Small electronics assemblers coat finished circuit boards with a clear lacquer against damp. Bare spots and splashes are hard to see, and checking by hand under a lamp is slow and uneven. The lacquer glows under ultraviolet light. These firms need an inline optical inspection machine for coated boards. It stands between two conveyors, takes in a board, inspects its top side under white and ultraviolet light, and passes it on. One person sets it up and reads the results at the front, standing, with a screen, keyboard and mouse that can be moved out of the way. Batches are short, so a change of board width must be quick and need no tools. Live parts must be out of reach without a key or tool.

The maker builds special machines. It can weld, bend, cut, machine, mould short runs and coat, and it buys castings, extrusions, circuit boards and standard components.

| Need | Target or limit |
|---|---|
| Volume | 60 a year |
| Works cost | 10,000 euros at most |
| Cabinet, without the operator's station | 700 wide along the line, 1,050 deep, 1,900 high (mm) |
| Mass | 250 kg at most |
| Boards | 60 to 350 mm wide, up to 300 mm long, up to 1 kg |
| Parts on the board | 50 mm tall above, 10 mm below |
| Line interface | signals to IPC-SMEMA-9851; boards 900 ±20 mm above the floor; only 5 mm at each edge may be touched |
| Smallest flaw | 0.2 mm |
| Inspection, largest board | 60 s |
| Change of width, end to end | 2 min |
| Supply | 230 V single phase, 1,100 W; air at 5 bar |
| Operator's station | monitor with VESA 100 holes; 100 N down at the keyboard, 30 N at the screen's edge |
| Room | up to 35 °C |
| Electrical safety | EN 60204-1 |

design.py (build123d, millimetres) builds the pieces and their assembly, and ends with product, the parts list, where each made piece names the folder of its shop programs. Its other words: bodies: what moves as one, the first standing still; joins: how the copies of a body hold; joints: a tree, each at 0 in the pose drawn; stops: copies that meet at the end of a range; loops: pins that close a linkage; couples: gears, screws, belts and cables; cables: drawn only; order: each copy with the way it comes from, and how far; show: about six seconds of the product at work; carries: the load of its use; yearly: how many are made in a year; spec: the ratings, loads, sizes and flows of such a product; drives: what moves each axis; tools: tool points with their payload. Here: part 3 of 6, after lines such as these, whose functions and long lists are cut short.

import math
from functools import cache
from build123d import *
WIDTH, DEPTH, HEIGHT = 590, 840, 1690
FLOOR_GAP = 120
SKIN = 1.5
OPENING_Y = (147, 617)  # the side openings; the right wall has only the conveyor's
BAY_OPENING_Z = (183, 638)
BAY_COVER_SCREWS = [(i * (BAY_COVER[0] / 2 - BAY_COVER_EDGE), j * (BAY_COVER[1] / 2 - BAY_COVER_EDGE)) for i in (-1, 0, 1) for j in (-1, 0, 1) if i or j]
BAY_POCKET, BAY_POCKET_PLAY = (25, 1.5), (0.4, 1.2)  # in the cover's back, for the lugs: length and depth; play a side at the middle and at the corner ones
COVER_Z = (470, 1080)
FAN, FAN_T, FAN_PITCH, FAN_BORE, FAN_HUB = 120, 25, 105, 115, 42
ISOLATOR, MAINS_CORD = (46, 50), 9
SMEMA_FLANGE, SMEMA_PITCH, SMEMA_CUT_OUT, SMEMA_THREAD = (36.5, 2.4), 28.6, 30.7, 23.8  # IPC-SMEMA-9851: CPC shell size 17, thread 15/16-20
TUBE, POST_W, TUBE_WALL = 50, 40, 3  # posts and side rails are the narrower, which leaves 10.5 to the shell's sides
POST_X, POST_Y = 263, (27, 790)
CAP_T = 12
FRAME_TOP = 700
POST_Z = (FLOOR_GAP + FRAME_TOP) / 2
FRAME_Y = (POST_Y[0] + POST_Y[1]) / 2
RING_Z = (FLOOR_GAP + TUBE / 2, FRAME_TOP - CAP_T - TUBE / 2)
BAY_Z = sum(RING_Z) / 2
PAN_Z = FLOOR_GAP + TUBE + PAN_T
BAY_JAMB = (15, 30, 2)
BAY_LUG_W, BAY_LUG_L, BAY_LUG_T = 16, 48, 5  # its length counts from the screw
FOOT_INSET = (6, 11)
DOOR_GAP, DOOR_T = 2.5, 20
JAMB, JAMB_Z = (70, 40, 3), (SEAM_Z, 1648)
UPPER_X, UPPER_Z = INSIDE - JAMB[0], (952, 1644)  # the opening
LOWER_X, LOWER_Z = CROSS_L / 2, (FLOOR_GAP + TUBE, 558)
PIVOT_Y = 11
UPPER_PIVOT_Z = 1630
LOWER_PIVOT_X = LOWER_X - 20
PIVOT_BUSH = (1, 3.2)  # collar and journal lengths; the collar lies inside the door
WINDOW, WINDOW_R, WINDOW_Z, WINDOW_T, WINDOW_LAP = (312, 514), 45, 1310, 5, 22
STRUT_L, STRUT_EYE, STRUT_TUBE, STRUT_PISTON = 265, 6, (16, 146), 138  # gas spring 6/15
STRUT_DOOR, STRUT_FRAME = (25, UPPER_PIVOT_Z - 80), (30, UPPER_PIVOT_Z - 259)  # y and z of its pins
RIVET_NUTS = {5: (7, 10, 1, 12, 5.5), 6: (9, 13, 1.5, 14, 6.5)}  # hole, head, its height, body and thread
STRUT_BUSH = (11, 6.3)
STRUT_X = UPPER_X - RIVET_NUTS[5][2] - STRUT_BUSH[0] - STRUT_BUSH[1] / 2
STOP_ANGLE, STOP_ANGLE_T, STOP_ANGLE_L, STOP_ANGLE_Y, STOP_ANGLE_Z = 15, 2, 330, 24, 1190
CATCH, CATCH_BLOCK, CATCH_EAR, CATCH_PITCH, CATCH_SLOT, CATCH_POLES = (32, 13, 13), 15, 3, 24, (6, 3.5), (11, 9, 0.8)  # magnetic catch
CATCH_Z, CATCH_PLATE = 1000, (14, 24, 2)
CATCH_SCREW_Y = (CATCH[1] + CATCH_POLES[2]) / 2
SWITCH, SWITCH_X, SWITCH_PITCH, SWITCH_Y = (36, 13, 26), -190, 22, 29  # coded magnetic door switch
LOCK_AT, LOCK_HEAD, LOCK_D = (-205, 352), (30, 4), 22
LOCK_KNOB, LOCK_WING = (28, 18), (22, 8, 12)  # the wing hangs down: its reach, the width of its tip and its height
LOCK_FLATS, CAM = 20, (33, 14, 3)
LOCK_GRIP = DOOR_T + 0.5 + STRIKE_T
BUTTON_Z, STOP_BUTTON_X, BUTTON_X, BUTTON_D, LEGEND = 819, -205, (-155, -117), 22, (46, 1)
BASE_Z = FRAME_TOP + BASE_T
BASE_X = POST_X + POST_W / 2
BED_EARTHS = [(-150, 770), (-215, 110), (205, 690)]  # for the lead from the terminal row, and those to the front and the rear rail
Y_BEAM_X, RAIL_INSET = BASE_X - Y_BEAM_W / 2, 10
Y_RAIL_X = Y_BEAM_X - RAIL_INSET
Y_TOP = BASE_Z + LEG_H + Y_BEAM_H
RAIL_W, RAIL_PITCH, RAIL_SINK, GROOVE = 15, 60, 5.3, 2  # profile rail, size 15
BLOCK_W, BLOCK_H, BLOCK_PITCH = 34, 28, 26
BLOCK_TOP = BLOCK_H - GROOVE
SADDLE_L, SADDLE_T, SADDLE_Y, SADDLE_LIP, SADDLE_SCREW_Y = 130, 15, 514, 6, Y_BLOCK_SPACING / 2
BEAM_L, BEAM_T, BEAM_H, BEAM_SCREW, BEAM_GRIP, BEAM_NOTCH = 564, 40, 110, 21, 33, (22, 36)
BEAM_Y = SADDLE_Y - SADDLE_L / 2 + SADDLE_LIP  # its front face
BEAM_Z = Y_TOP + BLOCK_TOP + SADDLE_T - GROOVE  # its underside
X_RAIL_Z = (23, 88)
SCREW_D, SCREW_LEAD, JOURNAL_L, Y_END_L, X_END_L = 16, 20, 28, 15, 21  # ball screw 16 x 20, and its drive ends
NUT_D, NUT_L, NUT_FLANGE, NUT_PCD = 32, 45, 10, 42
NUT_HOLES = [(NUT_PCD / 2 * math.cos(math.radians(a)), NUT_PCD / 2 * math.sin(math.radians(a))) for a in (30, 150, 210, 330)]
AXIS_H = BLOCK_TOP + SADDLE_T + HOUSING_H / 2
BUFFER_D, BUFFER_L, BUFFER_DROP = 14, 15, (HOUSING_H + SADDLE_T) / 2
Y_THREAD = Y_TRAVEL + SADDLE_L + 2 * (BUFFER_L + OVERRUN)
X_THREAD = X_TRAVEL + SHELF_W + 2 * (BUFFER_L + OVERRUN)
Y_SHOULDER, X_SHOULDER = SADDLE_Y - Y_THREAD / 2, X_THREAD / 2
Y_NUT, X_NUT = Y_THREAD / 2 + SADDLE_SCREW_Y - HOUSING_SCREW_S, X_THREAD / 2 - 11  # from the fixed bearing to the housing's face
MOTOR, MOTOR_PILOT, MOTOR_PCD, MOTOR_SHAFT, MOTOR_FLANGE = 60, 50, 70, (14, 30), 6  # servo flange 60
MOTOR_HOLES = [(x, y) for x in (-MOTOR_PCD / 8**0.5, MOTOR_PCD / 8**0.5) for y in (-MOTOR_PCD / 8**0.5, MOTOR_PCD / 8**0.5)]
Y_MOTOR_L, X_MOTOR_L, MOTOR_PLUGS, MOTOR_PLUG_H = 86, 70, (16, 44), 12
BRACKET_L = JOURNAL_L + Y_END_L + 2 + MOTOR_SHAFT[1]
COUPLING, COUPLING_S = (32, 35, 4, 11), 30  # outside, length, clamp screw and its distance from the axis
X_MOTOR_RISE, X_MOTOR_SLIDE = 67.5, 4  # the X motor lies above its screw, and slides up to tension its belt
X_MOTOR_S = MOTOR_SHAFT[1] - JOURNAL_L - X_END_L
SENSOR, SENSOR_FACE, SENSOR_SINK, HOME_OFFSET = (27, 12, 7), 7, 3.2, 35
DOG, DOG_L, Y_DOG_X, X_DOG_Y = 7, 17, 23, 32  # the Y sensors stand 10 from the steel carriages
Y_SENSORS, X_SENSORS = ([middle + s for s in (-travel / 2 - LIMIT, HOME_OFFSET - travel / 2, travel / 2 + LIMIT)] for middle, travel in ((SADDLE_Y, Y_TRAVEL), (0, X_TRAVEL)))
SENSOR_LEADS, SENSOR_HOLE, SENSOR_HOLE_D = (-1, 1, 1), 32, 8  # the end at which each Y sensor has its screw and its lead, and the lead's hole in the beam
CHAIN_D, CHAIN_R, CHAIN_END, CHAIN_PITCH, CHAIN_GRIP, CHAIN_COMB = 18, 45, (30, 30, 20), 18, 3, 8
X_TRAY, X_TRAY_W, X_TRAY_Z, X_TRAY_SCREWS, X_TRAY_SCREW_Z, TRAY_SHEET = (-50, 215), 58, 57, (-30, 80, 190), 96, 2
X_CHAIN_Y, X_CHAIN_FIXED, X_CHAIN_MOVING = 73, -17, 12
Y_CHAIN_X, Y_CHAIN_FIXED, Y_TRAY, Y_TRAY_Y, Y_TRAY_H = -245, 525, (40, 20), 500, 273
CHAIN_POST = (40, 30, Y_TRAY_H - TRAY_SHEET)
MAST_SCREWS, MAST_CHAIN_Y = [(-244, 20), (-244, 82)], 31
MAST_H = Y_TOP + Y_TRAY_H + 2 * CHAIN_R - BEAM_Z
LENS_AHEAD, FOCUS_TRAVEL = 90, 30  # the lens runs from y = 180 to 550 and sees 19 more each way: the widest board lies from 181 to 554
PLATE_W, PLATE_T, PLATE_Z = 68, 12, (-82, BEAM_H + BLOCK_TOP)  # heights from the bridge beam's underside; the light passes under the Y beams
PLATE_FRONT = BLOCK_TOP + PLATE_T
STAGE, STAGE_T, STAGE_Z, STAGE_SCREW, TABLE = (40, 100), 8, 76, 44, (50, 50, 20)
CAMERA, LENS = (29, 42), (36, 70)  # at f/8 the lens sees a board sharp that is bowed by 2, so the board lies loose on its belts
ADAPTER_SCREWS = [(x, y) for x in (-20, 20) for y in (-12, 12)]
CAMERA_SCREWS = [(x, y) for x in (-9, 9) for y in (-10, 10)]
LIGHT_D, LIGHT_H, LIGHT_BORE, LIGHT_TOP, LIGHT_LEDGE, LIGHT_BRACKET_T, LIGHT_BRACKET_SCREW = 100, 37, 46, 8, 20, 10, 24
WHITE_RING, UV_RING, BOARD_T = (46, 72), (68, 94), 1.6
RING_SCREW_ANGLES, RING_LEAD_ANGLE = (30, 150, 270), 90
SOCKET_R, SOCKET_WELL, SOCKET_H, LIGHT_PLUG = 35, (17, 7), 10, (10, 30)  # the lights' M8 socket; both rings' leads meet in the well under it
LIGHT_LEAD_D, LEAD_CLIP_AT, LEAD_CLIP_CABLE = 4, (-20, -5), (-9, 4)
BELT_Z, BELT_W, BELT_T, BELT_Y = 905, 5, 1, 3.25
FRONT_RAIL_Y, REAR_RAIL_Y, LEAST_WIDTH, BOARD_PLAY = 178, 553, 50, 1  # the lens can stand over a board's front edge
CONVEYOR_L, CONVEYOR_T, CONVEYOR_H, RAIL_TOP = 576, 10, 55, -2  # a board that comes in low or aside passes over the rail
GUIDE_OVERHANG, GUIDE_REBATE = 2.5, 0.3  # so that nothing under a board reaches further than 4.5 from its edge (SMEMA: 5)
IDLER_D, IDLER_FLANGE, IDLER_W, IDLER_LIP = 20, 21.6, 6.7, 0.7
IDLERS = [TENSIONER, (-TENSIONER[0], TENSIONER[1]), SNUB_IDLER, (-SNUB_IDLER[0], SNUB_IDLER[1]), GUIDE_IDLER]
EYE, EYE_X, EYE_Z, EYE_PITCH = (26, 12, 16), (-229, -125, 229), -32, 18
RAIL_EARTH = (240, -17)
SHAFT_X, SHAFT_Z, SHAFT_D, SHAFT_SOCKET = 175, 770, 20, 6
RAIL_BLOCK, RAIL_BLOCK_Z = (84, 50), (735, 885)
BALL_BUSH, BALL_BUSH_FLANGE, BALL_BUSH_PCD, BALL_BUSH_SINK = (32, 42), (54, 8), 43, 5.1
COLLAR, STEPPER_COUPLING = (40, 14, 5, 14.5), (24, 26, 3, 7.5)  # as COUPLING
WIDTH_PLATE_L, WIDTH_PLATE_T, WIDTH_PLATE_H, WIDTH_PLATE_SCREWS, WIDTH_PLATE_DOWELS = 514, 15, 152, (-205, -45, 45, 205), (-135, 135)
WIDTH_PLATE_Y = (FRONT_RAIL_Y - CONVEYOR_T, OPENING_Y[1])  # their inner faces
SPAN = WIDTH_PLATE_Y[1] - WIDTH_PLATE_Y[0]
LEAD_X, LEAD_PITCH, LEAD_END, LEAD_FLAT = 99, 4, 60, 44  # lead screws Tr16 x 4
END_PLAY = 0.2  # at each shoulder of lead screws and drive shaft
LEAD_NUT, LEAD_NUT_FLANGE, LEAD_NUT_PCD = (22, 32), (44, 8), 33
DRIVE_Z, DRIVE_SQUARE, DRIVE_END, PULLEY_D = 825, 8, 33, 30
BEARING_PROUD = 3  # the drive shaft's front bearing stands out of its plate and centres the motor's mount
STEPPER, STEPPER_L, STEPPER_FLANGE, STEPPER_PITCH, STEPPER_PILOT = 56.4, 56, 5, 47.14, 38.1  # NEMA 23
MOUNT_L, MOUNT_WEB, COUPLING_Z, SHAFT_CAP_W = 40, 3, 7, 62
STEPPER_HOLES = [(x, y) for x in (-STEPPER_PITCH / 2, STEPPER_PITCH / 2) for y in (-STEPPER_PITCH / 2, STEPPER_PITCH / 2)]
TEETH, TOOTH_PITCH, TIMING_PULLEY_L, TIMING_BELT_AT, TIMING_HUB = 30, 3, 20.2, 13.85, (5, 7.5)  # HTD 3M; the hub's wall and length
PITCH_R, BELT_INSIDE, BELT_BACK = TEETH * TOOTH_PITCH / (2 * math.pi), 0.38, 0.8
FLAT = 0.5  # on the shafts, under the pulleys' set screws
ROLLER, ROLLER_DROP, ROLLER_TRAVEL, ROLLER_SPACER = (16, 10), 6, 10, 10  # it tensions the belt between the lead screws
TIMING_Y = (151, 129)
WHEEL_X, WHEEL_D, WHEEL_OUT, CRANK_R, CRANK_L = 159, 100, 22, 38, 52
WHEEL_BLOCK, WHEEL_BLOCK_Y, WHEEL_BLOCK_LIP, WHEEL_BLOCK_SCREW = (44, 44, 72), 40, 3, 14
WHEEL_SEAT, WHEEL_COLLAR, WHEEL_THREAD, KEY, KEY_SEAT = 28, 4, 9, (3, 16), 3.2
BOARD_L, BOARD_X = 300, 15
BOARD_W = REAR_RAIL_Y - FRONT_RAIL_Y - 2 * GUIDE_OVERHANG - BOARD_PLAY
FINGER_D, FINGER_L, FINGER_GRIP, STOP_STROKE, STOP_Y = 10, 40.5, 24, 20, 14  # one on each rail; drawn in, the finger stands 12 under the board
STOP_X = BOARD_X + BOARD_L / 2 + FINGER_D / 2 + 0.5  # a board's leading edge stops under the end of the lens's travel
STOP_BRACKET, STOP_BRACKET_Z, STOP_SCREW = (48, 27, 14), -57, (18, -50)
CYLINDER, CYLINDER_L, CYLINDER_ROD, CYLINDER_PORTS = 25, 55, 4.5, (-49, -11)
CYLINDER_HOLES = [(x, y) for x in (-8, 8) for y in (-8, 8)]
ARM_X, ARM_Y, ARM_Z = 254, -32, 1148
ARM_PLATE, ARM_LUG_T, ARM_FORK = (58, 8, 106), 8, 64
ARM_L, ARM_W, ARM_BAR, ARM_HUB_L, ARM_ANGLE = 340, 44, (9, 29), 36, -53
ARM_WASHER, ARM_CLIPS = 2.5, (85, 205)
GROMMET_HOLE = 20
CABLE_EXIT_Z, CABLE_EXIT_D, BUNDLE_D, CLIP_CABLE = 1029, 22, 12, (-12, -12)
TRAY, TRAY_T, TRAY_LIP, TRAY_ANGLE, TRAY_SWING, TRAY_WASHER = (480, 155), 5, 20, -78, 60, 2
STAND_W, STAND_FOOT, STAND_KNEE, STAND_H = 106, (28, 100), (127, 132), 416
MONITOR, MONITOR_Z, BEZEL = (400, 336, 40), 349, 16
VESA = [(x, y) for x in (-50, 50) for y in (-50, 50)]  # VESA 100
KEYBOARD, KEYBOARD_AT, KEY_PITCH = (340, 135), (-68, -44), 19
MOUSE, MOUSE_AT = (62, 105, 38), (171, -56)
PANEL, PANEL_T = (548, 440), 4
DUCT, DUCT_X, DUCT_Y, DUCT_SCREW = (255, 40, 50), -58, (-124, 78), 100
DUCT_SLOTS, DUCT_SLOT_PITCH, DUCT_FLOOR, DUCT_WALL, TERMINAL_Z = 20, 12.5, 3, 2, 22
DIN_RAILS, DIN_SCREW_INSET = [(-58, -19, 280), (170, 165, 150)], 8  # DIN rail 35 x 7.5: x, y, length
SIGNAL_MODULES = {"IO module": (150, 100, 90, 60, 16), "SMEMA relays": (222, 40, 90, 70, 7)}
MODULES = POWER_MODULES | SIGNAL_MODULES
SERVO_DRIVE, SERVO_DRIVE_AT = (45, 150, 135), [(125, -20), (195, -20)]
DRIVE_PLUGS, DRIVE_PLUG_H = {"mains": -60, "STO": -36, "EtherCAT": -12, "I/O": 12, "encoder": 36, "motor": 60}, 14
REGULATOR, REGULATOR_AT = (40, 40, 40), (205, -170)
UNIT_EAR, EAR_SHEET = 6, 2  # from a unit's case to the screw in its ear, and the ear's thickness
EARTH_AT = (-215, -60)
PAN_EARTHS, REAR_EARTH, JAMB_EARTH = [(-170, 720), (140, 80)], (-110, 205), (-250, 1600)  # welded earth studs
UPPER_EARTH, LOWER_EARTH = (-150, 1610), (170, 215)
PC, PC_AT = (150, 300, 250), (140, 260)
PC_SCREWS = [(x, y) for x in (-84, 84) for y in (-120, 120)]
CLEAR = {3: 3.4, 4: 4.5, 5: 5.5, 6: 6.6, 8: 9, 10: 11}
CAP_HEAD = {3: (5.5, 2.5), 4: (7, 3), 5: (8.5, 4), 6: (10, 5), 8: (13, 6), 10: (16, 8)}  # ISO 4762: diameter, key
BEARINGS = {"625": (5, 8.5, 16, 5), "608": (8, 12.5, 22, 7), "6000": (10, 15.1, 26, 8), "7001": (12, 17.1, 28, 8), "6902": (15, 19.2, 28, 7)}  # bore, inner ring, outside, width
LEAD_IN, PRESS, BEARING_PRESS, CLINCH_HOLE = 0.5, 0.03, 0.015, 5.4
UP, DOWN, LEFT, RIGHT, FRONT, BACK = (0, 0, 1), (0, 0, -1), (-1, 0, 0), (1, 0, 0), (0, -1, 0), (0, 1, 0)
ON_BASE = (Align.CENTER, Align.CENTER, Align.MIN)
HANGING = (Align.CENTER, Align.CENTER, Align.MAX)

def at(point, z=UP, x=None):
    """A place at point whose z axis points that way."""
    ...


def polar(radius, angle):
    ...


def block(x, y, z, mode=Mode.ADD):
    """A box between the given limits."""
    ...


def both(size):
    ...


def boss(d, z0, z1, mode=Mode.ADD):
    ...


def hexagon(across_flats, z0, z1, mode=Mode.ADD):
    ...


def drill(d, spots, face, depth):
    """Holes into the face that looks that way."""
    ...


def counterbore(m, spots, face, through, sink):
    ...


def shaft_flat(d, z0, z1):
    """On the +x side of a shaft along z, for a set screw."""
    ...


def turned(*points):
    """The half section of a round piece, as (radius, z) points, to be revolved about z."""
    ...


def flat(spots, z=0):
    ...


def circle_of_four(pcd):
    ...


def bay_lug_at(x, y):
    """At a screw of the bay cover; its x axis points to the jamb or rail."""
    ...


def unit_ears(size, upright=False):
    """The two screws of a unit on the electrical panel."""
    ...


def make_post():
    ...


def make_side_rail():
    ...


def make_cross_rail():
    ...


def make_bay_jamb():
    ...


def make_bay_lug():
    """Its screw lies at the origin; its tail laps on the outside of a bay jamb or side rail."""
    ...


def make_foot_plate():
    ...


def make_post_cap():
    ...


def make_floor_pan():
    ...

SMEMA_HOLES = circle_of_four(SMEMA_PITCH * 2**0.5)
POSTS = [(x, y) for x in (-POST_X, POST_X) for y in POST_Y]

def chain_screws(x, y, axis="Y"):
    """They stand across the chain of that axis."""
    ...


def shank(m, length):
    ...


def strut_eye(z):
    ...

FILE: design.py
def make_strut_tube():
    """Its eye lies at the origin."""
    with BuildPart() as barrel:
        boss(15, *STRUT_TUBE)
        chamfer(barrel.edges().filter_by(GeomType.CIRCLE), 1)
        block(both(STRUT_EYE), both(8), (0, STRUT_TUBE[0]))
        strut_eye(0)
        boss(13, STRUT_TUBE[0] + 4, STRUT_PISTON, Mode.SUBTRACT)
        boss(6.1, STRUT_PISTON, STRUT_TUBE[1], Mode.SUBTRACT)
    return barrel.part


def make_strut_rod():
    """Its eye lies at the origin, the piston below."""
    piston = STRUT_PISTON - STRUT_L
    with BuildPart() as rod:
        boss(12.9, piston - 8, piston)
        boss(6, piston, -STRUT_TUBE[0])
        block(both(STRUT_EYE), both(8), (-STRUT_TUBE[0], 0))
        strut_eye(0)
    return rod.part


def door_switch(hole, depth):
    with BuildPart() as switch:
        Box(*SWITCH, align=ON_BASE)
        fillet(switch.edges().filter_by(Axis.Z), 2)
        drill(hole, [(x, 0, 0) for x in both(SWITCH_PITCH)], DOWN, depth)
    return switch.part


def make_door_switch():
    return door_switch(CLEAR[3], SWITCH[2])


def make_door_magnet():
    return door_switch(3, 8)


def make_door_catch():
    """It stands on z = 0; its poles end on y = 0."""
    (length, deep, high), (pole_l, pole_h, proud) = CATCH, CATCH_POLES
    with BuildPart() as catch:
        block(both(length), (proud, deep), (0, CATCH_EAR))
        block(both(CATCH_BLOCK), (proud, deep), (0, high))
        block(both(pole_l), (0, proud), ((high - pole_h) / 2, (high + pole_h) / 2))
        with BuildSketch():
            with Locations(*[(x, CATCH_SCREW_Y) for x in both(CATCH_PITCH)]):
                SlotOverall(*CATCH_SLOT, rotation=90)
        extrude(amount=CATCH_EAR, mode=Mode.SUBTRACT)
    return catch.part


def make_lock_body():
    """The door's face lies on z = 0; the cam turns between the ends of the rim at the back."""
    head, high = LOCK_HEAD
    with BuildPart() as body:
        revolve(turned((6, -LOCK_GRIP - CAM[2]), (10, -LOCK_GRIP - CAM[2]), (10, -LOCK_GRIP), (LOCK_D / 2, -LOCK_GRIP), (LOCK_D / 2, 0), (head / 2, 0), (head / 2, high), (6, high)))
        for s in (-1, 1):
            block((s * LOCK_FLATS / 2, s * LOCK_D), both(LOCK_D), (-LOCK_GRIP, 0), Mode.SUBTRACT)
        behind = (-LOCK_GRIP - CAM[2], -LOCK_GRIP)
        boss(CAM[1] + 0.4, *behind, Mode.SUBTRACT)
        block((-LOCK_D, 0), (-CAM[1] / 2, LOCK_D), behind, Mode.SUBTRACT)
        block((0, CAM[1] / 2), (0, LOCK_D), behind, Mode.SUBTRACT)
    return body.part


def make_lock_plug():
    (d, top), (reach, tip, wing), foot = LOCK_KNOB, LOCK_WING, LOCK_HEAD[1]
    with BuildPart() as plug:
        boss(d, foot, top)
        chamfer(plug.edges().sort_by(Axis.Z)[-1], 1.5)
        with BuildSketch(Plane.XY.offset(foot)):
            Polygon((-0.4 * d, 0), (-tip / 2, -reach), (tip / 2, -reach), (0.4 * d, 0), align=None)
            with Locations((0, -reach)):
                Circle(tip / 2)
        extrude(amount=wing - foot)
        boss(11.9, -LOCK_GRIP, foot)
        block(both(7), both(7), (0.2 - LOCK_GRIP - CAM[2], -LOCK_GRIP))
        block(both(2), both(10), (top - 8, top), Mode.SUBTRACT)
        drill(5, [(0, 0, -LOCK_GRIP - CAM[2])], DOWN, 12)
    return plug.part


def make_lock_cam():
    reach, wide, thick = CAM
    with BuildPart() as cam:
        with BuildSketch(Plane.XY.offset(-LOCK_GRIP)):
            with Locations(((wide / 2 - reach) / 2, 0)):
                SlotCenterToCenter(reach - wide / 2, wide)
            Rectangle(7.1, 7.1, mode=Mode.SUBTRACT)
        extrude(amount=-thick)
    return cam.part


def make_stop_button():
    """Panel parts seat on z = 0 and look up."""
    with BuildPart() as body:
        revolve(turned((0, -42), (9.5, -42), (9.5, -14), (BUTTON_D / 2, -14), (BUTTON_D / 2, 0), (14.5, 0), (14.5, 9), (8.1, 9), (8.1, -2), (0, -2)))
    return body.part


def make_stop_mushroom():
    with BuildPart() as head:
        revolve(turned((0, 3), (8, 3), (8, 14), (15, 14), (19, 19), (19, 28), (0, 28)))
        fillet(head.edges().sort_by(Axis.Z)[-1], 6)
    return head.part


def make_push_button():
    with BuildPart() as button:
        revolve(turned((0, -32), (9, -32), (9, -16), (BUTTON_D / 2, -16), (BUTTON_D / 2, 0), (14, 0), (14, 2), (12, 5), (9.5, 5), (9.5, 2), (8.5, 2), (8.5, 4), (0, 4)))
    return button.part


def make_isolator():
    with BuildPart() as switch:
        block(both(ISOLATOR[0]), both(ISOLATOR[0]), (-SKIN - ISOLATOR[1], -SKIN))
        fillet(switch.edges().filter_by(Axis.Z), 4)
        boss(BUTTON_D, -SKIN, 8)
    return switch.part


def make_isolator_knob():
    with BuildPart() as knob:
        boss(ISOLATOR[0], 0, 14)
        block(both(10), both(ISOLATOR[0] - 4), (14, 30))
        boss(BUTTON_D, 0, 10, Mode.SUBTRACT)
    return knob.part


def make_smema_socket():
    side, thick = SMEMA_FLANGE
    with BuildPart() as socket:
        with BuildSketch():
            RectangleRounded(side, side, 3)
        extrude(amount=thick)
        boss(27, -14, 0)
        boss(SMEMA_THREAD, 0, 16)
        boss(19.5, 5, 16, Mode.SUBTRACT)
        block(both(2.4), (0, 10.7), (5, 16), Mode.SUBTRACT)  # keyway
        drill(1.6, flat([polar(6.5, 36 * k) for k in range(10)] + circle_of_four(5), 5), UP, 6)
        drill(3.2, flat(SMEMA_HOLES, thick), UP, thick)
    return socket.part


def make_gland():
    with BuildPart() as gland:
        boss(20, -9, 22)
        fillet(gland.edges().sort_by(Axis.Z)[-1], 4)
        hexagon(24, 0, 6)
        hexagon(24, 9, 17)
        boss(MAINS_CORD + 0.2, -9, 22, Mode.SUBTRACT)
    return gland.part


def make_air_inlet():
    with BuildPart() as fitting:
        boss(14, -16, 14)
        hexagon(17, 0, 5)
        boss(6.2, -16, 14, Mode.SUBTRACT)
    return fitting.part


@cache
def make_grommet(sheet, d=GROMMET_HOLE):
    hole, bore = d / 2, d / 2 - 2.5
    with BuildPart() as grommet:
        revolve(turned((bore, 2), (hole + 2.5, 2), (hole + 2.5, 0), (hole, 0), (hole, -sheet), (hole + 0.9, -sheet), (hole + 0.9, -sheet - 2), (bore, -sheet - 2)))
    return grommet.part


def fan_square(high):
    with BuildSketch() as plan:
        RectangleRounded(FAN, FAN, 6)
    extrude(plan.sketch, amount=high)
    drill(CLEAR[4], flat(circle_of_four(FAN_PITCH * 2**0.5)), DOWN, high)


def make_fan():
    with BuildPart() as frame:
        fan_square(FAN_T)
        boss(FAN_BORE, 0, FAN_T, Mode.SUBTRACT)
        boss(FAN_HUB, 0, 3)
        with PolarLocations(0, 2):
            Box(FAN - 2, 4, 3, align=ON_BASE)
            Box(4, FAN - 2, 3, align=ON_BASE)
        boss(3, 3, 15)
    return frame.part

@cache
def make_fan_rotor():
    with BuildPart() as rotor:
        boss(FAN_HUB, 3.1, FAN_T - 1)
        with PolarLocations(FAN_BORE / 4 + 7, 7):
            with Locations((0, 0, FAN_T / 2 + 1)):
                Box(FAN_BORE / 2 - 20, 26, 1.4, rotation=(38, 0, 0))
        boss(3.1, 3.1, 15.1, Mode.SUBTRACT)
    return rotor.part


def make_fan_grille(thick):
    with BuildPart() as grille:
        fan_square(thick)
        with GridLocations(1, 8, 1, 11):
            Box(86, 5, thick, align=ON_BASE, mode=Mode.SUBTRACT)
    return grille.part


# ================================================================ bought parts of gantry and head
def rail_section(play):
    w, waist, top = RAIL_W / 2 + play, 5.5 + play, RAIL_W + play
    half = [(w, 0), (w, 6.8), (waist, 8.7), (waist, 10.2), (w, 12), (w, top - 0.8), (w - 0.8, top)]
    with BuildSketch(Plane.YZ) as section:
        Polygon(*half, *[(-y, z) for y, z in half[::-1]], align=None)
    return section.sketch


def make_profile_rail(length, holes):
    with BuildPart() as rail:
        extrude(rail_section(0), amount=length / 2, both=True)
        drill(CLEAR[4], [(x, 0, RAIL_W) for x in holes], UP, RAIL_W)
        drill(7.5, [(x, 0, RAIL_W) for x in holes], UP, RAIL_SINK)
    return rail.part


def carriage_screws(size):
    return [(x, y, BLOCK_H) for x in size[2] for y in both(BLOCK_PITCH)]


@cache
def make_rail_carriage(size):
    length, body, _ = size
    with BuildPart() as carriage:
        block(both(body), both(BLOCK_W), (4.3, BLOCK_H))
        block(both(length), both(BLOCK_W - 1), (4.3, BLOCK_H - 1))  # end caps with wipers
        extrude(rail_section(0.05), amount=length / 2, both=True, mode=Mode.SUBTRACT)
        drill(4, carriage_screws(size), UP, 5)
    return carriage.part


def make_ball_screw(thread, drive_end, with_flat=False):
    r, end, groove = SCREW_D / 2, -JOURNAL_L - drive_end, thread + BEARINGS["6000"][3]
    with BuildPart() as screw:
        revolve(turned((0, end), (4.5, end), (5, end + LEAD_IN), (5, -JOURNAL_L), (6, -JOURNAL_L), (6, 0), (r, 0), (r, thread), (5, thread),
                       (5, groove), (4.8, groove), (4.8, groove + 1.1), (5, groove + 1.1), (5, groove + 2.5), (4.5, groove + 3), (0, groove + 3)))
        if with_flat:
            shaft_flat(10, end, -JOURNAL_L - 2)
    return screw.part


def make_ball_nut():
    with BuildPart() as nut:
        with BuildSketch():
            Circle(53 / 2)
            Rectangle(53, 38, mode=Mode.INTERSECT)
        extrude(amount=-NUT_FLANGE)
        boss(NUT_D - 0.02, 0, NUT_L - NUT_FLANGE)
        boss(SCREW_D, -NUT_FLANGE, NUT_L, Mode.SUBTRACT)
        drill(CLEAR[4], flat(NUT_HOLES), UP, NUT_FLANGE)
    return nut.part


def clamp_screws(size, hubs):
    """Where the heads of the clamp screws bear."""
    _, length, m, offset = size
    return [(offset, m, z) for z in ((length / 2,) if hubs == 1 else (length / 4 - 1.5, 3 * length / 4 + 1.5))]


def slit(size, hubs):
    outside, length, m, _ = size
    high = length if hubs == 1 else length / 2 - 3
    for x, y, z in clamp_screws(size, hubs):
        block((0, outside), both(1), (z - high / 2, z + high / 2), Mode.SUBTRACT)
        drill(m, [(x, y, z)], BACK, outside)
        drill(CLEAR[m], [(x, y, z)], BACK, y)
        drill(CAP_HEAD[m][0] + 0.5, [(x, y, z)], FRONT, outside)


def make_coupling(size, first_bore, second_bore, change):
    """The first bore lies at z = 0."""
    r, neck, length = size[0] / 2, size[0] / 2 - 2, size[1]
    with BuildPart() as coupling:
        revolve(turned((0, 0), (r, 0), (r, length / 2 - 2), (neck, length / 2 - 2), (neck, length / 2 + 2), (r, length / 2 + 2), (r, length), (0, length)))
        boss(first_bore, 0, change, Mode.SUBTRACT)
        boss(second_bore, change, length, Mode.SUBTRACT)
        slit(size, 2)
    return coupling.part


def motor_case(side, length, flange, holes, pilot, shaft):
    """The flange lies on z = 0, the shaft points up."""
    block(both(side), both(side), (-length, 0))
    with Locations(*flat(holes, -flange)):
        Box(11, 11, length, align=HANGING, mode=Mode.SUBTRACT)
    boss(*pilot)
    boss(shaft + 0.1, -length / 2, pilot[2], Mode.SUBTRACT)


def make_servo(length):
    with BuildPart() as case:
        motor_case(MOTOR, length, MOTOR_FLANGE, MOTOR_HOLES, (MOTOR_PILOT - 0.02, 0, 3), MOTOR_SHAFT[0])
        drill(CLEAR[5], flat(MOTOR_HOLES), UP, MOTOR_FLANGE)
        for z in MOTOR_PLUGS:  # plugs of power and encoder
            block(both(24), (MOTOR / 2, MOTOR / 2 + MOTOR_PLUG_H), (z - length - 7, z - length + 7))
    return case.part


def make_motor_shaft(d, length, inside, with_flat=False):
    with BuildPart() as shaft:
        boss(d, -inside, length)
        chamfer(shaft.edges().sort_by(Axis.Z)[-1], LEAD_IN)
        if with_flat:
            shaft_flat(d, length / 3, length)
    return shaft.part


@cache
def make_buffer():
    with BuildPart() as buffer:
        boss(BUFFER_D, 0, BUFFER_L)
        fillet(buffer.edges().sort_by(Axis.Z)[-1], 2)
        shank(4, 8)
    return buffer.part


@cache
def make_proximity_sensor():
    with BuildPart() as sensor:
        Box(*SENSOR, align=ON_BASE)
        counterbore(3, [(SENSOR[0] / 3, 0, SENSOR[2])], UP, SENSOR[2], SENSOR_SINK)
        drill(SENSOR_FACE, [(0, 0, SENSOR[2])], UP, 0.2)  # its sensing face
    return sensor.part


def make_dog():
    with BuildPart() as dog:
        hexagon(DOG, 0, DOG_L)
        shank(4, 8)
    return dog.part


def make_chain_end():
    """The chain leaves along y; at the other end the cables are tied to its comb."""
    w, length, high = CHAIN_END
    with BuildPart() as end:
        Box(w, length, high, align=ON_BASE)
        fillet(end.edges().filter_by(Axis.X).group_by(Axis.Z)[-1], 8)
        block(both(w - 4), both(length), (CHAIN_GRIP, high), Mode.SUBTRACT)
        drill(CLEAR[4], flat(chain_screws(0, 0), CHAIN_GRIP), UP, CHAIN_GRIP)
        for x in (-7, 0, 7):
            block((x - 1.5, x + 1.5), (-length / 2 - CHAIN_COMB, -length / 2), (1.2, CHAIN_GRIP))
            block((x - 2.5, x + 2.5), (-length / 2 - CHAIN_COMB, 2 - length / 2 - CHAIN_COMB), (1.2, CHAIN_GRIP))
    return end.part


def dovetail(play):
    with BuildSketch(Plane.XZ) as section:
        Polygon((-9 - play, STAGE_T), (9 + play, STAGE_T), (12 + play, STAGE_T + 5 + play), (-12 - play, STAGE_T + 5 + play), align=None)
    return section.sketch


def make_stage_base():
    travel_end = (TABLE[1] + FOCUS_TRAVEL) / 2
    with BuildPart() as base:
        block(both(STAGE[0]), both(STAGE[1]), (0, STAGE_T))
        extrude(dovetail(0), amount=travel_end, both=True)
        for s in (-1, 1):
            for x in (-1, 1):
                block((6 * x, STAGE[0] / 2 * x), (s * travel_end, s * STAGE[1] / 2), (STAGE_T, STAGE_T + 6))
        with Locations(at((0, STAGE[1] / 2, 7), BACK)):  # knob of the feed screw
            Cylinder(6.5, 14, align=ON_BASE)
        drill(CLEAR[4], [(0, y, STAGE_T) for y in (-STAGE_SCREW, STAGE_SCREW)], UP, STAGE_T)
    return base.part


def make_stage_table():
    with BuildPart() as table:
        block(both(TABLE[0]), both(TABLE[1]), (STAGE_T + 0.05, TABLE[2]))
        extrude(dovetail(0.05), amount=TABLE[1], both=True, mode=Mode.SUBTRACT)
        drill(4, flat(ADAPTER_SCREWS, TABLE[2]), UP, 9)
    return table.part


def make_camera():
    """The lens mount lies on z = 0."""
    side, length = CAMERA
    with BuildPart() as camera:
        block(both(side), both(side), (0, length))
        chamfer(camera.edges().filter_by(Axis.Z), 1.5)
        boss(25.4, 0, 6, Mode.SUBTRACT)  # C-mount
        drill(3, [(x, side / 2, length / 2 + z) for x, z in CAMERA_SCREWS], BACK, 4)
    return camera.part


def make_lens():
    r, length = LENS[0] / 2, LENS[1]
    with BuildPart() as lens:
        revolve(turned((0, 4), (12.7, 4), (12.7, 0), (r - 3, 0), (r - 3, -10), (r, -10), (r, -24), (r - 1, -24), (r - 1, -34), (r, -34), (r, -length),
                       (15.25, -length), (15.25, 4 - length), (0, 4 - length)))
    return lens.part


def make_uv_filter():
    with BuildPart() as glass:
        boss(LENS[0] - 3, -5, 0)
        boss(30.5, 0, 2.5)
        boss(27, -5, -3, Mode.SUBTRACT)
    return glass.part


def make_light_socket():
    """M8, four pins; its flange lies on z = 0."""
    with BuildPart() as socket:
        boss(8, -7, SOCKET_H)
        hexagon(10, 0, 2)
        boss(5.6, 4, SOCKET_H, Mode.SUBTRACT)
        block(both(1.2), (2, 3), (4, SOCKET_H))  # key
    return socket.part


def make_light_plug():
    d, length = LIGHT_PLUG
    with BuildPart() as plug:
        revolve(turned((4, 0), (d / 2, 0), (d / 2, 2 * length / 3), (3, length), (0, length), (0, 6), (4, 6)))
    return plug.part


def make_lead_clip():
    """Its tab stands on z = 0 about the screw; the lead runs along y."""
    x, z = LEAD_CLIP_CABLE
    with BuildPart() as clip:
        block((x, 4.5), both(9), (0, 2))
        with Locations(at((x, 0, z), BACK)):
            Cylinder(z, 9)
            Cylinder(LIGHT_LEAD_D / 2 + 0.1, 9, mode=Mode.SUBTRACT)
        drill(CLEAR[4], [(0, 0, 2)], UP, 2)
    return clip.part


# ================================================================ bought parts of the conveyor
def belt_line(wheels, lift):
    """The runs and arcs of a loop, clockwise, so far outside its wheels: centre and radius, negative where the belt's back runs on it."""
    circles = [(Vector(*centre), r + lift) for centre, r in wheels]
    pairs = list(zip(circles, circles[1:] + circles[:1]))
    sides = [(b - a).normalized().rotate(Axis.Z, math.degrees(math.acos((ra - rb) / (b - a).length))) for (a, ra), (b, rb) in pairs]
    edges = []
    with BuildLine():
        for k, ((a, ra), (b, rb)) in enumerate(pairs):
            run = Line(a + sides[k] * ra, b + sides[k] * rb)
            edges += [run.edge(), TangentArc(run @ 1, b + sides[(k + 1) % len(sides)] * rb, tangent=run % 1).edge()]
    return edges


def belt_outline(wheels, lift):
    with BuildSketch() as loop:
        make_face(belt_line(wheels, lift))
    return loop.sketch


@cache
def make_conveyor_belt():
    """As seen on the rail's inner face."""
    right, left, right_snub, left_snub, guide = IDLERS
    r, back = IDLER_D / 2, -IDLER_D / 2 - BELT_T
    wheels = [(left, r), (right, r), (right_snub, back), ((0, DRIVE_Z - BELT_Z), PULLEY_D / 2), (left_snub, back), (guide, back)]
    with BuildPart() as belt:
        extrude(belt_outline(wheels, BELT_T), amount=BELT_W / 2, both=True)
        extrude(belt_outline(wheels, 0), amount=BELT_W / 2, both=True, mode=Mode.SUBTRACT)
    return belt.part


def pulley_screw(bore):
    """Its set screw's outer end; the tip stands on the shaft's flat."""
    return at((bore / 2 + TIMING_HUB[0] - FLAT, 0, TIMING_HUB[1] / 2), RIGHT)


@cache
def make_timing_pulley(bore):
    r, flange, inside, (wall, hub) = PITCH_R - BELT_INSIDE, 16, bore / 2, TIMING_HUB
    with BuildPart() as pulley:
        revolve(turned((inside, 0), (inside + wall, 0), (inside + wall, hub), (flange, hub), (flange, hub + 1.2), (r, hub + 1.2), (r, TIMING_PULLEY_L - 1.2), (flange, TIMING_PULLEY_L - 1.2),
                       (flange, TIMING_PULLEY_L), (inside, TIMING_PULLEY_L)))
        with Locations((0, 0, TIMING_BELT_AT)):
            with PolarLocations(r - 0.3, TEETH):
                Cylinder(0.98, TIMING_PULLEY_L - hub - 2.4, mode=Mode.SUBTRACT)
        drill(4, [(inside + wall, 0, hub / 2)], RIGHT, wall + 1)
    return pulley.part


def make_timing_belt(distance, roller=None):
    """Round two like pulleys, the first at the origin, and over a roller that lifts its lower run."""
    wheels = [((0, 0), PITCH_R), ((distance, 0), PITCH_R)] + ([(roller, -ROLLER[0] / 2 - BELT_BACK)] if roller else [])
    teeth, along = [], TOOTH_PITCH / 2
    for edge in belt_line(wheels, 0):
        while along < edge.length:
            teeth.append(edge @ (along / edge.length) + (edge % (along / edge.length)).rotate(Axis.Z, -90) * (BELT_INSIDE + 0.3))
            along += TOOTH_PITCH
        along -= edge.length
    with BuildPart() as belt:
        with BuildSketch():
            add(belt_outline(wheels, BELT_BACK))
            add(belt_outline(wheels, -BELT_INSIDE), mode=Mode.SUBTRACT)
            with Locations(*teeth):
                Circle(0.85)
        extrude(amount=4.5, both=True)
    return belt.part


def make_stepper():
    with BuildPart() as case:
        motor_case(STEPPER, STEPPER_L, STEPPER_FLANGE, STEPPER_HOLES, (STEPPER_PILOT - 0.03, 0, 1.6), DRIVE_SQUARE)
        drill(5.1, flat(STEPPER_HOLES), UP, STEPPER_FLANGE)
    return case.part


def make_guide_shaft():
    length = SPAN + 2 * SHAFT_SOCKET
    with BuildPart() as shaft:
        boss(SHAFT_D - 0.01, 0, length)
        chamfer(shaft.edges().filter_by(GeomType.CIRCLE), LEAD_IN)
        drill(8, [(0, 0, 0)], DOWN, 20)
        drill(8, [(0, 0, length)], UP, 20)
    return shaft.part


def make_ball_bush():
    (outside, length), (flange, thick) = BALL_BUSH, BALL_BUSH_FLANGE
    with BuildPart() as guide:
        boss(flange, -thick, 0)
        boss(outside - 0.02, 0, length - thick)
        boss(SHAFT_D + 0.03, -thick, length, Mode.SUBTRACT)
        counterbore(5, flat(circle_of_four(BALL_BUSH_PCD), -thick), DOWN, thick, BALL_BUSH_SINK)
    return guide.part


def make_collar():
    with BuildPart() as collar:
        boss(COLLAR[0], 0, COLLAR[1])
        boss(SHAFT_D - 0.01, 0, COLLAR[1], Mode.SUBTRACT)
        slit(COLLAR, 1)
    return collar.part


def make_lead_screw():
    with BuildPart() as screw:
        boss(10, -LEAD_END, SPAN + BEARINGS["6000"][3])
        chamfer(screw.edges().filter_by(GeomType.CIRCLE), LEAD_IN)
        boss(16, END_PLAY, SPAN - END_PLAY)
        shaft_flat(10, -LEAD_END, LEAD_FLAT - LEAD_END)
    return screw.part


def make_lead_nut():
    (outside, length), (flange, thick) = LEAD_NUT, LEAD_NUT_FLANGE
    with BuildPart() as nut:
        boss(flange, -thick, 0)
        boss(outside, 0, length - thick)
        boss(16, -thick, length, Mode.SUBTRACT)
        drill(CLEAR[4], flat(circle_of_four(LEAD_NUT_PCD)), UP, thick)
    return nut.part


def make_handwheel():
    """In its shaft's coordinates."""
    r, end, rim = WHEEL_D / 2, WHEEL_COLLAR + WHEEL_SEAT, WHEEL_BLOCK_Y + WHEEL_OUT
    with BuildPart() as wheel:
        revolve(turned((5.01, WHEEL_COLLAR), (13, WHEEL_COLLAR), (13, rim - 19), (24, rim - 19), (r - 6, rim - 5), (r - 9, rim + 1), (22, rim - 12), (5, rim - 12), (5, end + 6), (2.25, end + 6), (2.25, end + 0.5), (5.01, end + 0.5)))
        with Locations((0, 0, rim)):
            Torus(r - 7, 7)
        block((0, 6.4), both(KEY[0] + 0.02), (WHEEL_COLLAR, end), Mode.SUBTRACT)
        with Locations((0, -CRANK_R, rim - 6)):
            Cylinder(9, CRANK_L, align=ON_BASE)
        fillet(wheel.edges().sort_by(Axis.Z)[-1], 6)
    return wheel.part


def make_photo_eye():
    with BuildPart() as eye:
        block(both(EYE[0]), (-EYE[1], 0), both(EYE[2]))
        drill(CLEAR[3], [(x, 0, 0) for x in both(EYE_PITCH)], BACK, EYE[1])
        drill(4, [(x, 3 - EYE[1], EYE[2] / 2) for x in (-3, 3)], UP, 1)  # lenses
    return eye.part


def make_stop_cylinder():
    with BuildPart() as body:
        block(both(CYLINDER), both(CYLINDER), (-CYLINDER_L, 0))
        chamfer(body.edges().filter_by(Axis.Z), 2)
        boss(12, -CYLINDER_L + 14, -14, Mode.SUBTRACT)
        boss(6.05, -14, 0, Mode.SUBTRACT)
        drill(4, flat(CYLINDER_HOLES), UP, 8)
        drill(5, [(CYLINDER / 2, 0, z) for z in CYLINDER_PORTS], RIGHT, 4)
    return body.part


def make_stop_rod():
    with BuildPart() as rod:
        boss(11.95, STOP_STROKE - CYLINDER_L + 14, -14)
        boss(6, -14, CYLINDER_ROD + STOP_STROKE)
        drill(3, [(0, 0, CYLINDER_ROD + STOP_STROKE)], UP, 8)
    return rod.part


def make_circuit_board():
    with BuildPart() as board:
        Box(BOARD_L, BOARD_W, BOARD_T, align=ON_BASE)
        with GridLocations(70, 80, 3, 4):
            Box(24, 24, 5, align=ON_BASE)
    return board.part


# ================================================================ bought parts of the operator station
def make_monitor():
    """Its back lies on y = 0."""
    w, high, deep = MONITOR
    with BuildPart() as monitor:
        block(both(w), (-deep, 20 - deep), both(high))
        fillet(monitor.edges().filter_by(Axis.Y), 4)
        with BuildSketch(Plane.XZ.offset(deep - 20)):
            RectangleRounded(w - 40, high - 40, 20)
        with BuildSketch(Plane.XZ):
            RectangleRounded(w - 120, high - 110, 20)
        loft()
        block(both(w - 2 * BEZEL), (-deep, 5 - deep), both(high - 2 * BEZEL), Mode.SUBTRACT)
        drill(8, [(w / 2 - 14, -deep, BEZEL / 2 - high / 2)], FRONT, 1)  # power key
        drill(4, [(x, 0, z) for x, z in VESA], BACK, 10)
    return monitor.part


def make_screen():
    w, high, deep = MONITOR
    with BuildPart() as screen:
        block(both(w - 2 * BEZEL - 3), (3 - deep, 5 - deep), both(high - 2 * BEZEL - 3))
    return screen.part


def make_keyboard():
    w, deep = KEYBOARD
    with BuildPart() as keyboard:
        block(both(w), both(deep), (0, 15))
        fillet(keyboard.edges().filter_by(Axis.Z), 6)
        block(both(17 * KEY_PITCH - 3), both(6 * KEY_PITCH - 3), (15, 22))
        with Locations((0, 0, 15)):
            with GridLocations(1, KEY_PITCH, 1, 5):
                Box(w, 3, 7, align=ON_BASE, mode=Mode.SUBTRACT)
            with GridLocations(KEY_PITCH, 1, 16, 1):
                Box(3, deep, 7, align=ON_BASE, mode=Mode.SUBTRACT)
        block((-5 * KEY_PITCH, KEY_PITCH), (1.5 - 3 * KEY_PITCH, -1.5 - 2 * KEY_PITCH), (15, 22))  # space bar
    return keyboard.part


def make_mouse():
    w, length, high = MOUSE
    with BuildPart() as mouse:
        for z, share, shift in ((0, 0.94, 0), (0.35, 1, 0), (0.75, 0.78, -4), (1, 0.3, -10)):
            with BuildSketch(Plane.XY.offset(z * high)):
                with Locations((0, shift)):
                    Ellipse(share * w / 2, share * length / 2)
        loft()
    return mouse.part


def make_cable_clip():
    """Its tab lies under z = 0 about the screw; the cable runs along x."""
    with BuildPart() as clip:
        with Locations(at((0, *CLIP_CABLE), RIGHT)):
            Cylinder(BUNDLE_D / 2 + 2, 12)
        block(both(12), (CLIP_CABLE[0], 6), (-3, 0))
        block(both(12), (CLIP_CABLE[0] - 1.5, CLIP_CABLE[0] + 1.5), (CLIP_CABLE[1], 0))
        with Locations(at((0, *CLIP_CABLE), RIGHT)):
            Cylinder(BUNDLE_D / 2 + 0.5, 12, mode=Mode.SUBTRACT)
        drill(CLEAR[4], [(0, 0, 0)], UP, 3)
    return clip.part


# ================================================================ bought electrics: they stand on z = 0, y is up
@cache
def make_duct():
    length, w, high = DUCT
    with BuildPart() as duct:
        Box(length, w, high - DUCT_WALL, align=ON_BASE)
        block(both(length), both(w - 2 * DUCT_WALL), (DUCT_FLOOR, high), Mode.SUBTRACT)
        with Locations((0, 0, 12)):
            with GridLocations(DUCT_SLOT_PITCH, 1, DUCT_SLOTS, 1):
                Box(6, w, high - 20, align=ON_BASE, mode=Mode.SUBTRACT)
        for s in (-1, 1):  # the lid snaps into these grooves
            block(both(length), (s * w / 2, s * (w / 2 - 0.5)), (high - 6, high - 4.5), Mode.SUBTRACT)
        drill(CLEAR[4], [(x, 0, 0) for x in (-DUCT_SCREW, DUCT_SCREW)], DOWN, DUCT_FLOOR)
    return duct.part


@cache
def make_duct_lid():
    length, w, high = DUCT
    with BuildPart() as lid:
        block(both(length), both(w + 2), (high - 6, high))
        block(both(length), both(w), (high - 4.5, high - DUCT_WALL), Mode.SUBTRACT)
        block(both(length), both(w - 1), (high - 6, high - 4.5), Mode.SUBTRACT)
    return lid.part


def make_din_rail(length):
    with BuildPart() as rail:
        block(both(length), both(35), (6.5, 7.5))
        block(both(length), both(27), (0, 7.5))
        block(both(length), both(25), (1, 7.5), Mode.SUBTRACT)
        drill(CLEAR[4], [(x, 0, 0) for x in both(length - 2 * DIN_SCREW_INSET)], DOWN, 1)
    return rail.part


def module_at(name):
    return MODULES[name][0], DIN_RAILS[name in SIGNAL_MODULES][1]


def terminal_xs(name):
    _, w, _, _, count = MODULES[name]
    return [w * ((k + 0.5) / count - 0.5) for k in range(count)]


def make_din_module(name):
    _, w, high, deep, _ = MODULES[name]
    with BuildPart() as module:
        block(both(w), both(high), (4, deep - 14))
        block(both(w), both(min(45, high - 30)), (4, deep))
        block(both(w), both(35), (6.5, 7.5), Mode.SUBTRACT)
        block(both(w), both(34), (4, 7.5), Mode.SUBTRACT)
        for s in (-1, 1):  # the catches spring into these slots
            block(both(w), (16 * s, 17.5 * s), (6.5, 18), Mode.SUBTRACT)
            block(both(w), (19 * s, 20.5 * s), (4, 18), Mode.SUBTRACT)
        for s, face in ((1, BACK), (-1, FRONT)):
            drill(3.6, [(x, s * high / 2, TERMINAL_Z) for x in terminal_xs(name)], face, 3)
            drill(4.5, [(x, s * (high / 2 - 7), deep - 14) for x in terminal_xs(name)], UP, 3)
        block(both(w - 10), both(10), (deep, deep + 4))
    return module.part


def eared_case(size, upright=False):
    w, high, deep = size
    reach = 4 * UNIT_EAR
    Box(w, high, deep, align=ON_BASE)
    Box(*((w, high + reach) if upright else (w + reach, min(high, 30))), EAR_SHEET, align=ON_BASE)
    drill(CLEAR[4], flat(unit_ears(size, upright)), DOWN, EAR_SHEET)


def make_servo_drive():
    w, high, deep = SERVO_DRIVE
    with BuildPart() as drive:
        eared_case(SERVO_DRIVE, True)
        with Locations((w / 2, 0, 50)):  # cooling fins
            with Locations(*[(0, 0, z) for z in range(-36, 37, 12)]):
                Box(20, high, 7, mode=Mode.SUBTRACT)
        for y in DRIVE_PLUGS.values():
            block(both(16), (y - 9, y + 9), (deep, deep + DRIVE_PLUG_H))
    return drive.part


def make_panel_unit(size):
    with BuildPart() as unit:
        eared_case(size)
        chamfer(unit.edges().group_by(Axis.Z)[-1], 2)
    return unit.part


def make_regulator():
    with BuildPart() as unit:
        eared_case(REGULATOR)
        boss(26, REGULATOR[2], REGULATOR[2] + 30)
    return unit.part


def make_computer():
    w, deep, high = PC
    with BuildPart() as computer:
        Box(w, deep, high, align=ON_BASE)
        block(both(w + 32), both(deep - 30), (0, EAR_SHEET))
        drill(CLEAR[4], flat(PC_SCREWS), DOWN, EAR_SHEET)
        with Locations(*[(0, -deep / 2, z) for z in range(30, 131, 10)]):  # air inlet
            Box(w - 40, 6, 5, mode=Mode.SUBTRACT)
        drill(16, [(0, -deep / 2, high - 40)], FRONT, 2)
    return computer.part


# ================================================================ places
SIDES = (-1, 1)
FLIP = Rot(180, 0, 0)
ON_FRONT = at((0, 0, 0), FRONT)
ON_REAR = at((0, DEPTH - SKIN, 0), FRONT)
PANEL_Y = POST_Y[1] - TUBE / 2 - RIVET_NUTS[6][2] - PANEL_T
ON_PANEL = at((0, PANEL_Y, BAY_Z), FRONT)
FEET = [(x - math.copysign(FOOT_INSET[0], x), y - math.copysign(FOOT_INSET[1], y - FRAME_Y)) for x, y in POSTS]
FOOT_PLATES = [at((x, y, FLOOR_GAP + (CAP_T if z == DOWN else 0)), z, RIGHT if x < 0 else LEFT) for (x, y), z in zip(POSTS, (UP, DOWN, DOWN, UP))]
BAY_JAMB_Y = (OPENING_Y[0] - BAY_JAMB[1] / 2, OPENING_Y[1] + BAY_JAMB[1] / 2)
BESIDE_BAY = at((-BASE_X, sum(OPENING_Y) / 2, sum(BAY_OPENING_Z) / 2), LEFT)
BAY_LUGS = [BESIDE_BAY * bay_lug_at(x, y) for x, y in BAY_COVER_SCREWS]
ON_BAY_LUGS = BESIDE_BAY * Pos(0, 0, BAY_LUG_T - BAY_POCKET[1])
CROSS_RAILS = [(POST_Y[0], RING_Z[0]), (POST_Y[0], LOWER_Z[1] + TUBE / 2), (POST_Y[0], RING_Z[1]), (POST_Y[1], RING_Z[0]), (POST_Y[1], RING_Z[1])]
COVERS = [at((0, DEPTH, z), BACK) for z in COVER_Z]
FAN_SCREWS = circle_of_four(FAN_PITCH * 2**0.5)
DOOR_STOPS = [at((-UPPER_X, STOP_ANGLE_Y, STOP_ANGLE_Z)), at((UPPER_X, STOP_ANGLE_Y, STOP_ANGLE_Z), DOWN, LEFT), at((0, STOP_ANGLE_Y, UPPER_Z[0]), LEFT, UP)]
ON_WINDOW = at((0, SKIN, WINDOW_Z), FRONT)
ON_LOCK = at((LOCK_AT[0], 0, LOCK_AT[1]), FRONT)
INWARD = {-1: RIGHT, 1: LEFT}
OUTWARD = {-1: LEFT, 1: RIGHT}
DOOR_NUTS = [at((s * UPPER_X, y, z), INWARD[s]) for y, z in (STRUT_FRAME, (PIVOT_Y, UPPER_PIVOT_Z)) for s in SIDES] + [at((LOWER_PIVOT_X, PIVOT_Y, z), way) for z, way in zip(LOWER_Z, (UP, DOWN))]
ON_DOOR_NUTS = [nut * Pos(0, 0, RIVET_NUTS[5][2]) for nut in DOOR_NUTS]
PIVOTS = [nut * Pos(0, 0, sum(PIVOT_BUSH)) for nut in ON_DOOR_NUTS[2:]]
CATCHES = [at((s * UPPER_X, DOOR_T, CATCH_Z), INWARD[s], (0, 0, s)) for s in SIDES]
EARTHS = [*[Pos(x, y, PAN_Z) for x, y in PAN_EARTHS], ON_REAR * Pos(*REAR_EARTH, 0),
          *[at((x, y, z), BACK) for (x, z), y in ((JAMB_EARTH, SKIN + JAMB[1]), (UPPER_EARTH, SKIN), (LOWER_EARTH, SKIN))]]
STRUT_LUG_X = STRUT_X - STRUT_BUSH[1] / 2 - STRUT_BUSH[0]
STRUT_PINS = [at((s * STRUT_LUG_X, *STRUT_DOOR), OUTWARD[s]) for s in SIDES] + ON_DOOR_NUTS[:2]
STRUT_WAY = tuple(Vector(0, STRUT_FRAME[0] - STRUT_DOOR[0], STRUT_FRAME[1] - STRUT_DOOR[1]).normalized())
STRUT_SHUT = math.dist(STRUT_DOOR, STRUT_FRAME)

BRIDGE = Pos(0, BEAM_Y, BEAM_Z)
BRIDGE_BACK = BRIDGE * Pos(0, BEAM_T, 0)
SADDLES = [Pos(s * Y_BEAM_X, SADDLE_Y, Y_TOP + BLOCK_TOP) for s in SIDES]
Y_RAILS = [at((s * Y_RAIL_X, SADDLE_Y, Y_TOP - GROOVE), UP, BACK) for s in SIDES]
X_RAILS = [BRIDGE * at((0, GROOVE, z), FRONT) for z in X_RAIL_Z]
Y_DRIVE = at((Y_BEAM_X, Y_SHOULDER, Y_TOP + AXIS_H), BACK, LEFT)
X_DRIVE = BRIDGE * at((X_SHOULDER, BEAM_T / 2, BEAM_H + AXIS_H), LEFT, FRONT)
DRIVES = [Y_DRIVE, X_DRIVE]
SCREW_ENDS = [Y_DRIVE * Pos(0, 0, Y_THREAD), X_DRIVE * Pos(0, 0, X_THREAD)]
BALL_NUTS = [Y_DRIVE * Pos(0, 0, Y_NUT), X_DRIVE * Pos(0, 0, X_NUT)]
BEHIND_BEARINGS = [drive * at((0, 0, -2 * BEARINGS["7001"][3]), DOWN) for drive in DRIVES]
ON_Y_COUPLING = Y_DRIVE * at((0, 0, -COUPLING_S), DOWN, LEFT)
MOTORS = [Y_DRIVE * Pos(0, 0, -BRACKET_L), X_DRIVE * at((0, X_MOTOR_RISE, X_MOTOR_S), DOWN, LEFT)]
X_PULLEY = X_DRIVE * Pos(0, 0, -JOURNAL_L - X_END_L)
MOTOR_PULLEY = X_PULLEY * at((0, X_MOTOR_RISE, 0), UP, BACK)
SENSORS = [at((Y_BEAM_X + Y_DOG_X, y, Y_TOP), UP, (0, s, 0)) for y, s in zip(Y_SENSORS, SENSOR_LEADS)] + [BRIDGE * Pos(x, X_DOG_Y, BEAM_H) for x in X_SENSORS]
ON_CHAIN_POST = Pos(Y_CHAIN_X, 0, Y_TOP + CHAIN_POST[2])
CARRIAGE = BRIDGE * Pos(0, -PLATE_FRONT, 0)

SHELF = BRIDGE * Pos(0, 0, PLATE_Z[1])
ON_STAGE = CARRIAGE * at((0, 0, STAGE_Z), FRONT)
ON_TABLE = ON_STAGE * Pos(0, 0, TABLE[2])
MOUNT = BRIDGE * Pos(0, -LENS_AHEAD, STAGE_Z - CAMERA[1] / 2)
LIGHT_BRACKET = BRIDGE * Pos(0, -LENS_AHEAD, PLATE_Z[0])
LIGHT = LIGHT_BRACKET * Pos(0, 0, -LIGHT_BRACKET_T)
LIGHT_SOCKET = LIGHT_BRACKET * Pos(*polar(SOCKET_R, RING_LEAD_ANGLE), 0)
ON_LIGHT_SOCKET = LIGHT_SOCKET * Pos(0, 0, SOCKET_H - 6)
LEAD_CLIP = CARRIAGE * at((LEAD_CLIP_AT[0], 0, LEAD_CLIP_AT[1]), FRONT)
CHAIN_ENDS = [Pos(Y_CHAIN_X, Y_CHAIN_FIXED, Y_TOP + Y_TRAY_H), BRIDGE_BACK * Pos(Y_CHAIN_X, MAST_CHAIN_Y, MAST_H),
              BRIDGE * at((X_CHAIN_FIXED, X_CHAIN_Y, X_TRAY_Z + TRAY_SHEET), UP, FRONT), SHELF * at((X_CHAIN_MOVING, X_CHAIN_Y, SADDLE_T), UP, FRONT)]

FRONT_RAIL, REAR_RAIL = at((0, FRONT_RAIL_Y, BELT_Z), UP, LEFT), Pos(0, REAR_RAIL_Y, BELT_Z)
CONVEYOR = [FRONT_RAIL, REAR_RAIL]
ON_RAILS = [rail * ON_FRONT for rail in CONVEYOR]
IDLER_PLACES = [face * Pos(x, z, 0) for face in ON_RAILS for x, z in IDLERS]
EYES = [REAR_RAIL * Pos(EYE_X[0], 0, EYE_Z), REAR_RAIL * Pos(EYE_X[2], 0, EYE_Z), FRONT_RAIL * Pos(EYE_X[1], 0, EYE_Z)]
BOARD_STOPS = [rail * Pos(s * STOP_X, -STOP_Y, STOP_BRACKET_Z) for rail, s in zip(CONVEYOR, SIDES)]
EARTH_TAGS = [ON_PANEL * Pos(*EARTH_AT, 0), *[Pos(x, y, BASE_Z) for x, y in BED_EARTHS], *[rail * at((RAIL_EARTH[0], CONVEYOR_T, RAIL_EARTH[1]), BACK) for rail in CONVEYOR]]
YOKE_Y = REAR_RAIL_Y + CONVEYOR_T
PLATE_OUT = (WIDTH_PLATE_Y[0] - WIDTH_PLATE_T, WIDTH_PLATE_Y[1] + WIDTH_PLATE_T)
BALL_BUSHES = [at((s * SHAFT_X, YOKE_Y, SHAFT_Z), BACK) for s in SIDES]
LEAD_NUTS = [at((s * LEAD_X, YOKE_Y, SHAFT_Z), BACK) for s in SIDES]
LEAD_BEARINGS = [at((s * LEAD_X, y, SHAFT_Z), way) for y, way in zip(WIDTH_PLATE_Y, (FRONT, BACK)) for s in SIDES]
DRIVE_BEARINGS = [at((0, PLATE_OUT[0] - BEARING_PROUD, DRIVE_Z), BACK), at((0, PLATE_OUT[1], DRIVE_Z), FRONT)]
SHAFT_CAP = at((0, PLATE_OUT[1], DRIVE_Z), BACK)
PULLEYS = [at((0, FRONT_RAIL_Y + BELT_Y, DRIVE_Z), BACK, UP), at((0, REAR_RAIL_Y - BELT_Y, DRIVE_Z), BACK, UP)]
ON_STEPPER = at((0, PLATE_OUT[0] - MOUNT_L, DRIVE_Z), BACK, LEFT)
ON_COUPLING = ON_STEPPER * Pos(0, 0, COUPLING_Z)
WHEEL = at((WHEEL_X, WHEEL_BLOCK_Y, SHAFT_Z), FRONT)
WHEEL_BEARINGS = [WHEEL * FLIP, WHEEL * Pos(0, 0, -WHEEL_BLOCK[1])]
BEARING_COVERS = [WHEEL * at((0, 0, -WHEEL_BLOCK[1]), DOWN), at((0, YOKE_Y, DRIVE_Z), FRONT)]
TIMING_PULLEYS = [at((x, y, SHAFT_Z), FRONT) for x, y in ((-LEAD_X, TIMING_Y[0]), (LEAD_X, TIMING_Y[0]), (LEAD_X, TIMING_Y[1]), (WHEEL_X, TIMING_Y[1]))]
ROLLER_PIN = at((0, PLATE_OUT[0], SHAFT_Z - ROLLER_DROP), FRONT)
ON_ROLLER = ROLLER_PIN * Pos(0, 0, 1 + ROLLER_SPACER)
NARROWEST = FRONT_RAIL_Y + LEAST_WIDTH + 2 * GUIDE_OVERHANG + BOARD_PLAY - REAR_RAIL_Y
COLLARS = [at((s * SHAFT_X, YOKE_Y + NARROWEST - BALL_BUSH_FLANGE[1], SHAFT_Z), FRONT) for s in SIDES]
WIDEST = WIDTH_PLATE_Y[1] - YOKE_Y - RAIL_BLOCK[1]

FORK = Pos(ARM_X, ARM_Y, ARM_Z)
ARM = FORK * Pos(0, 0, ARM_WASHER - ARM_FORK / 2) * Rot(0, 0, ARM_ANGLE)
ARM_TIP, ON_ARM_TIP = (ARM * Pos(ARM_L, 0, z) for z in ARM_BAR)
UNDER_TRAY = ON_ARM_TIP * Pos(0, 0, TRAY_WASHER) * Rot(0, 0, TRAY_ANGLE - ARM_ANGLE)
ON_TRAY = UNDER_TRAY * Pos(0, 0, TRAY_T)
ON_POST = ON_TRAY * Pos(0, STAND_KNEE[0], MONITOR_Z)


def on_front(x, z):
    return ON_FRONT * Pos(x, z, 0)


def on_rear(x, z):
    return at((x, DEPTH, z), BACK)


def behind_skin(place):
    return place * Pos(0, 0, -SKIN) * FLIP


if __name__ == "__main__":
    assembly = Compound(children=[
        *[Pos(x, y, POST_Z) * make_post() for x, y in POSTS],  # Post
        *[at((0, y, z), RIGHT) * make_cross_rail() for y, z in CROSS_RAILS],  # Cross rail
        *[at((s * POST_X, FRAME_Y, z), FRONT) * make_side_rail() for s in SIDES for z in RING_Z],  # Side rail
        *[at((BAY_JAMB[0] / 2 - BASE_X, y, BAY_Z)) * make_bay_jamb() for y in BAY_JAMB_Y],  # Bay jamb
        *[place * make_bay_lug() for place in BAY_LUGS],  # Bay lug
        *[place * make_foot_plate() for place in FOOT_PLATES],  # Foot plate
        *[Pos(x, y, FRAME_TOP - CAP_T) * make_post_cap() for x, y in POSTS],  # Post cap
        Pos(0, FRAME_Y, PAN_Z) * make_floor_pan(),  # Floor pan-1
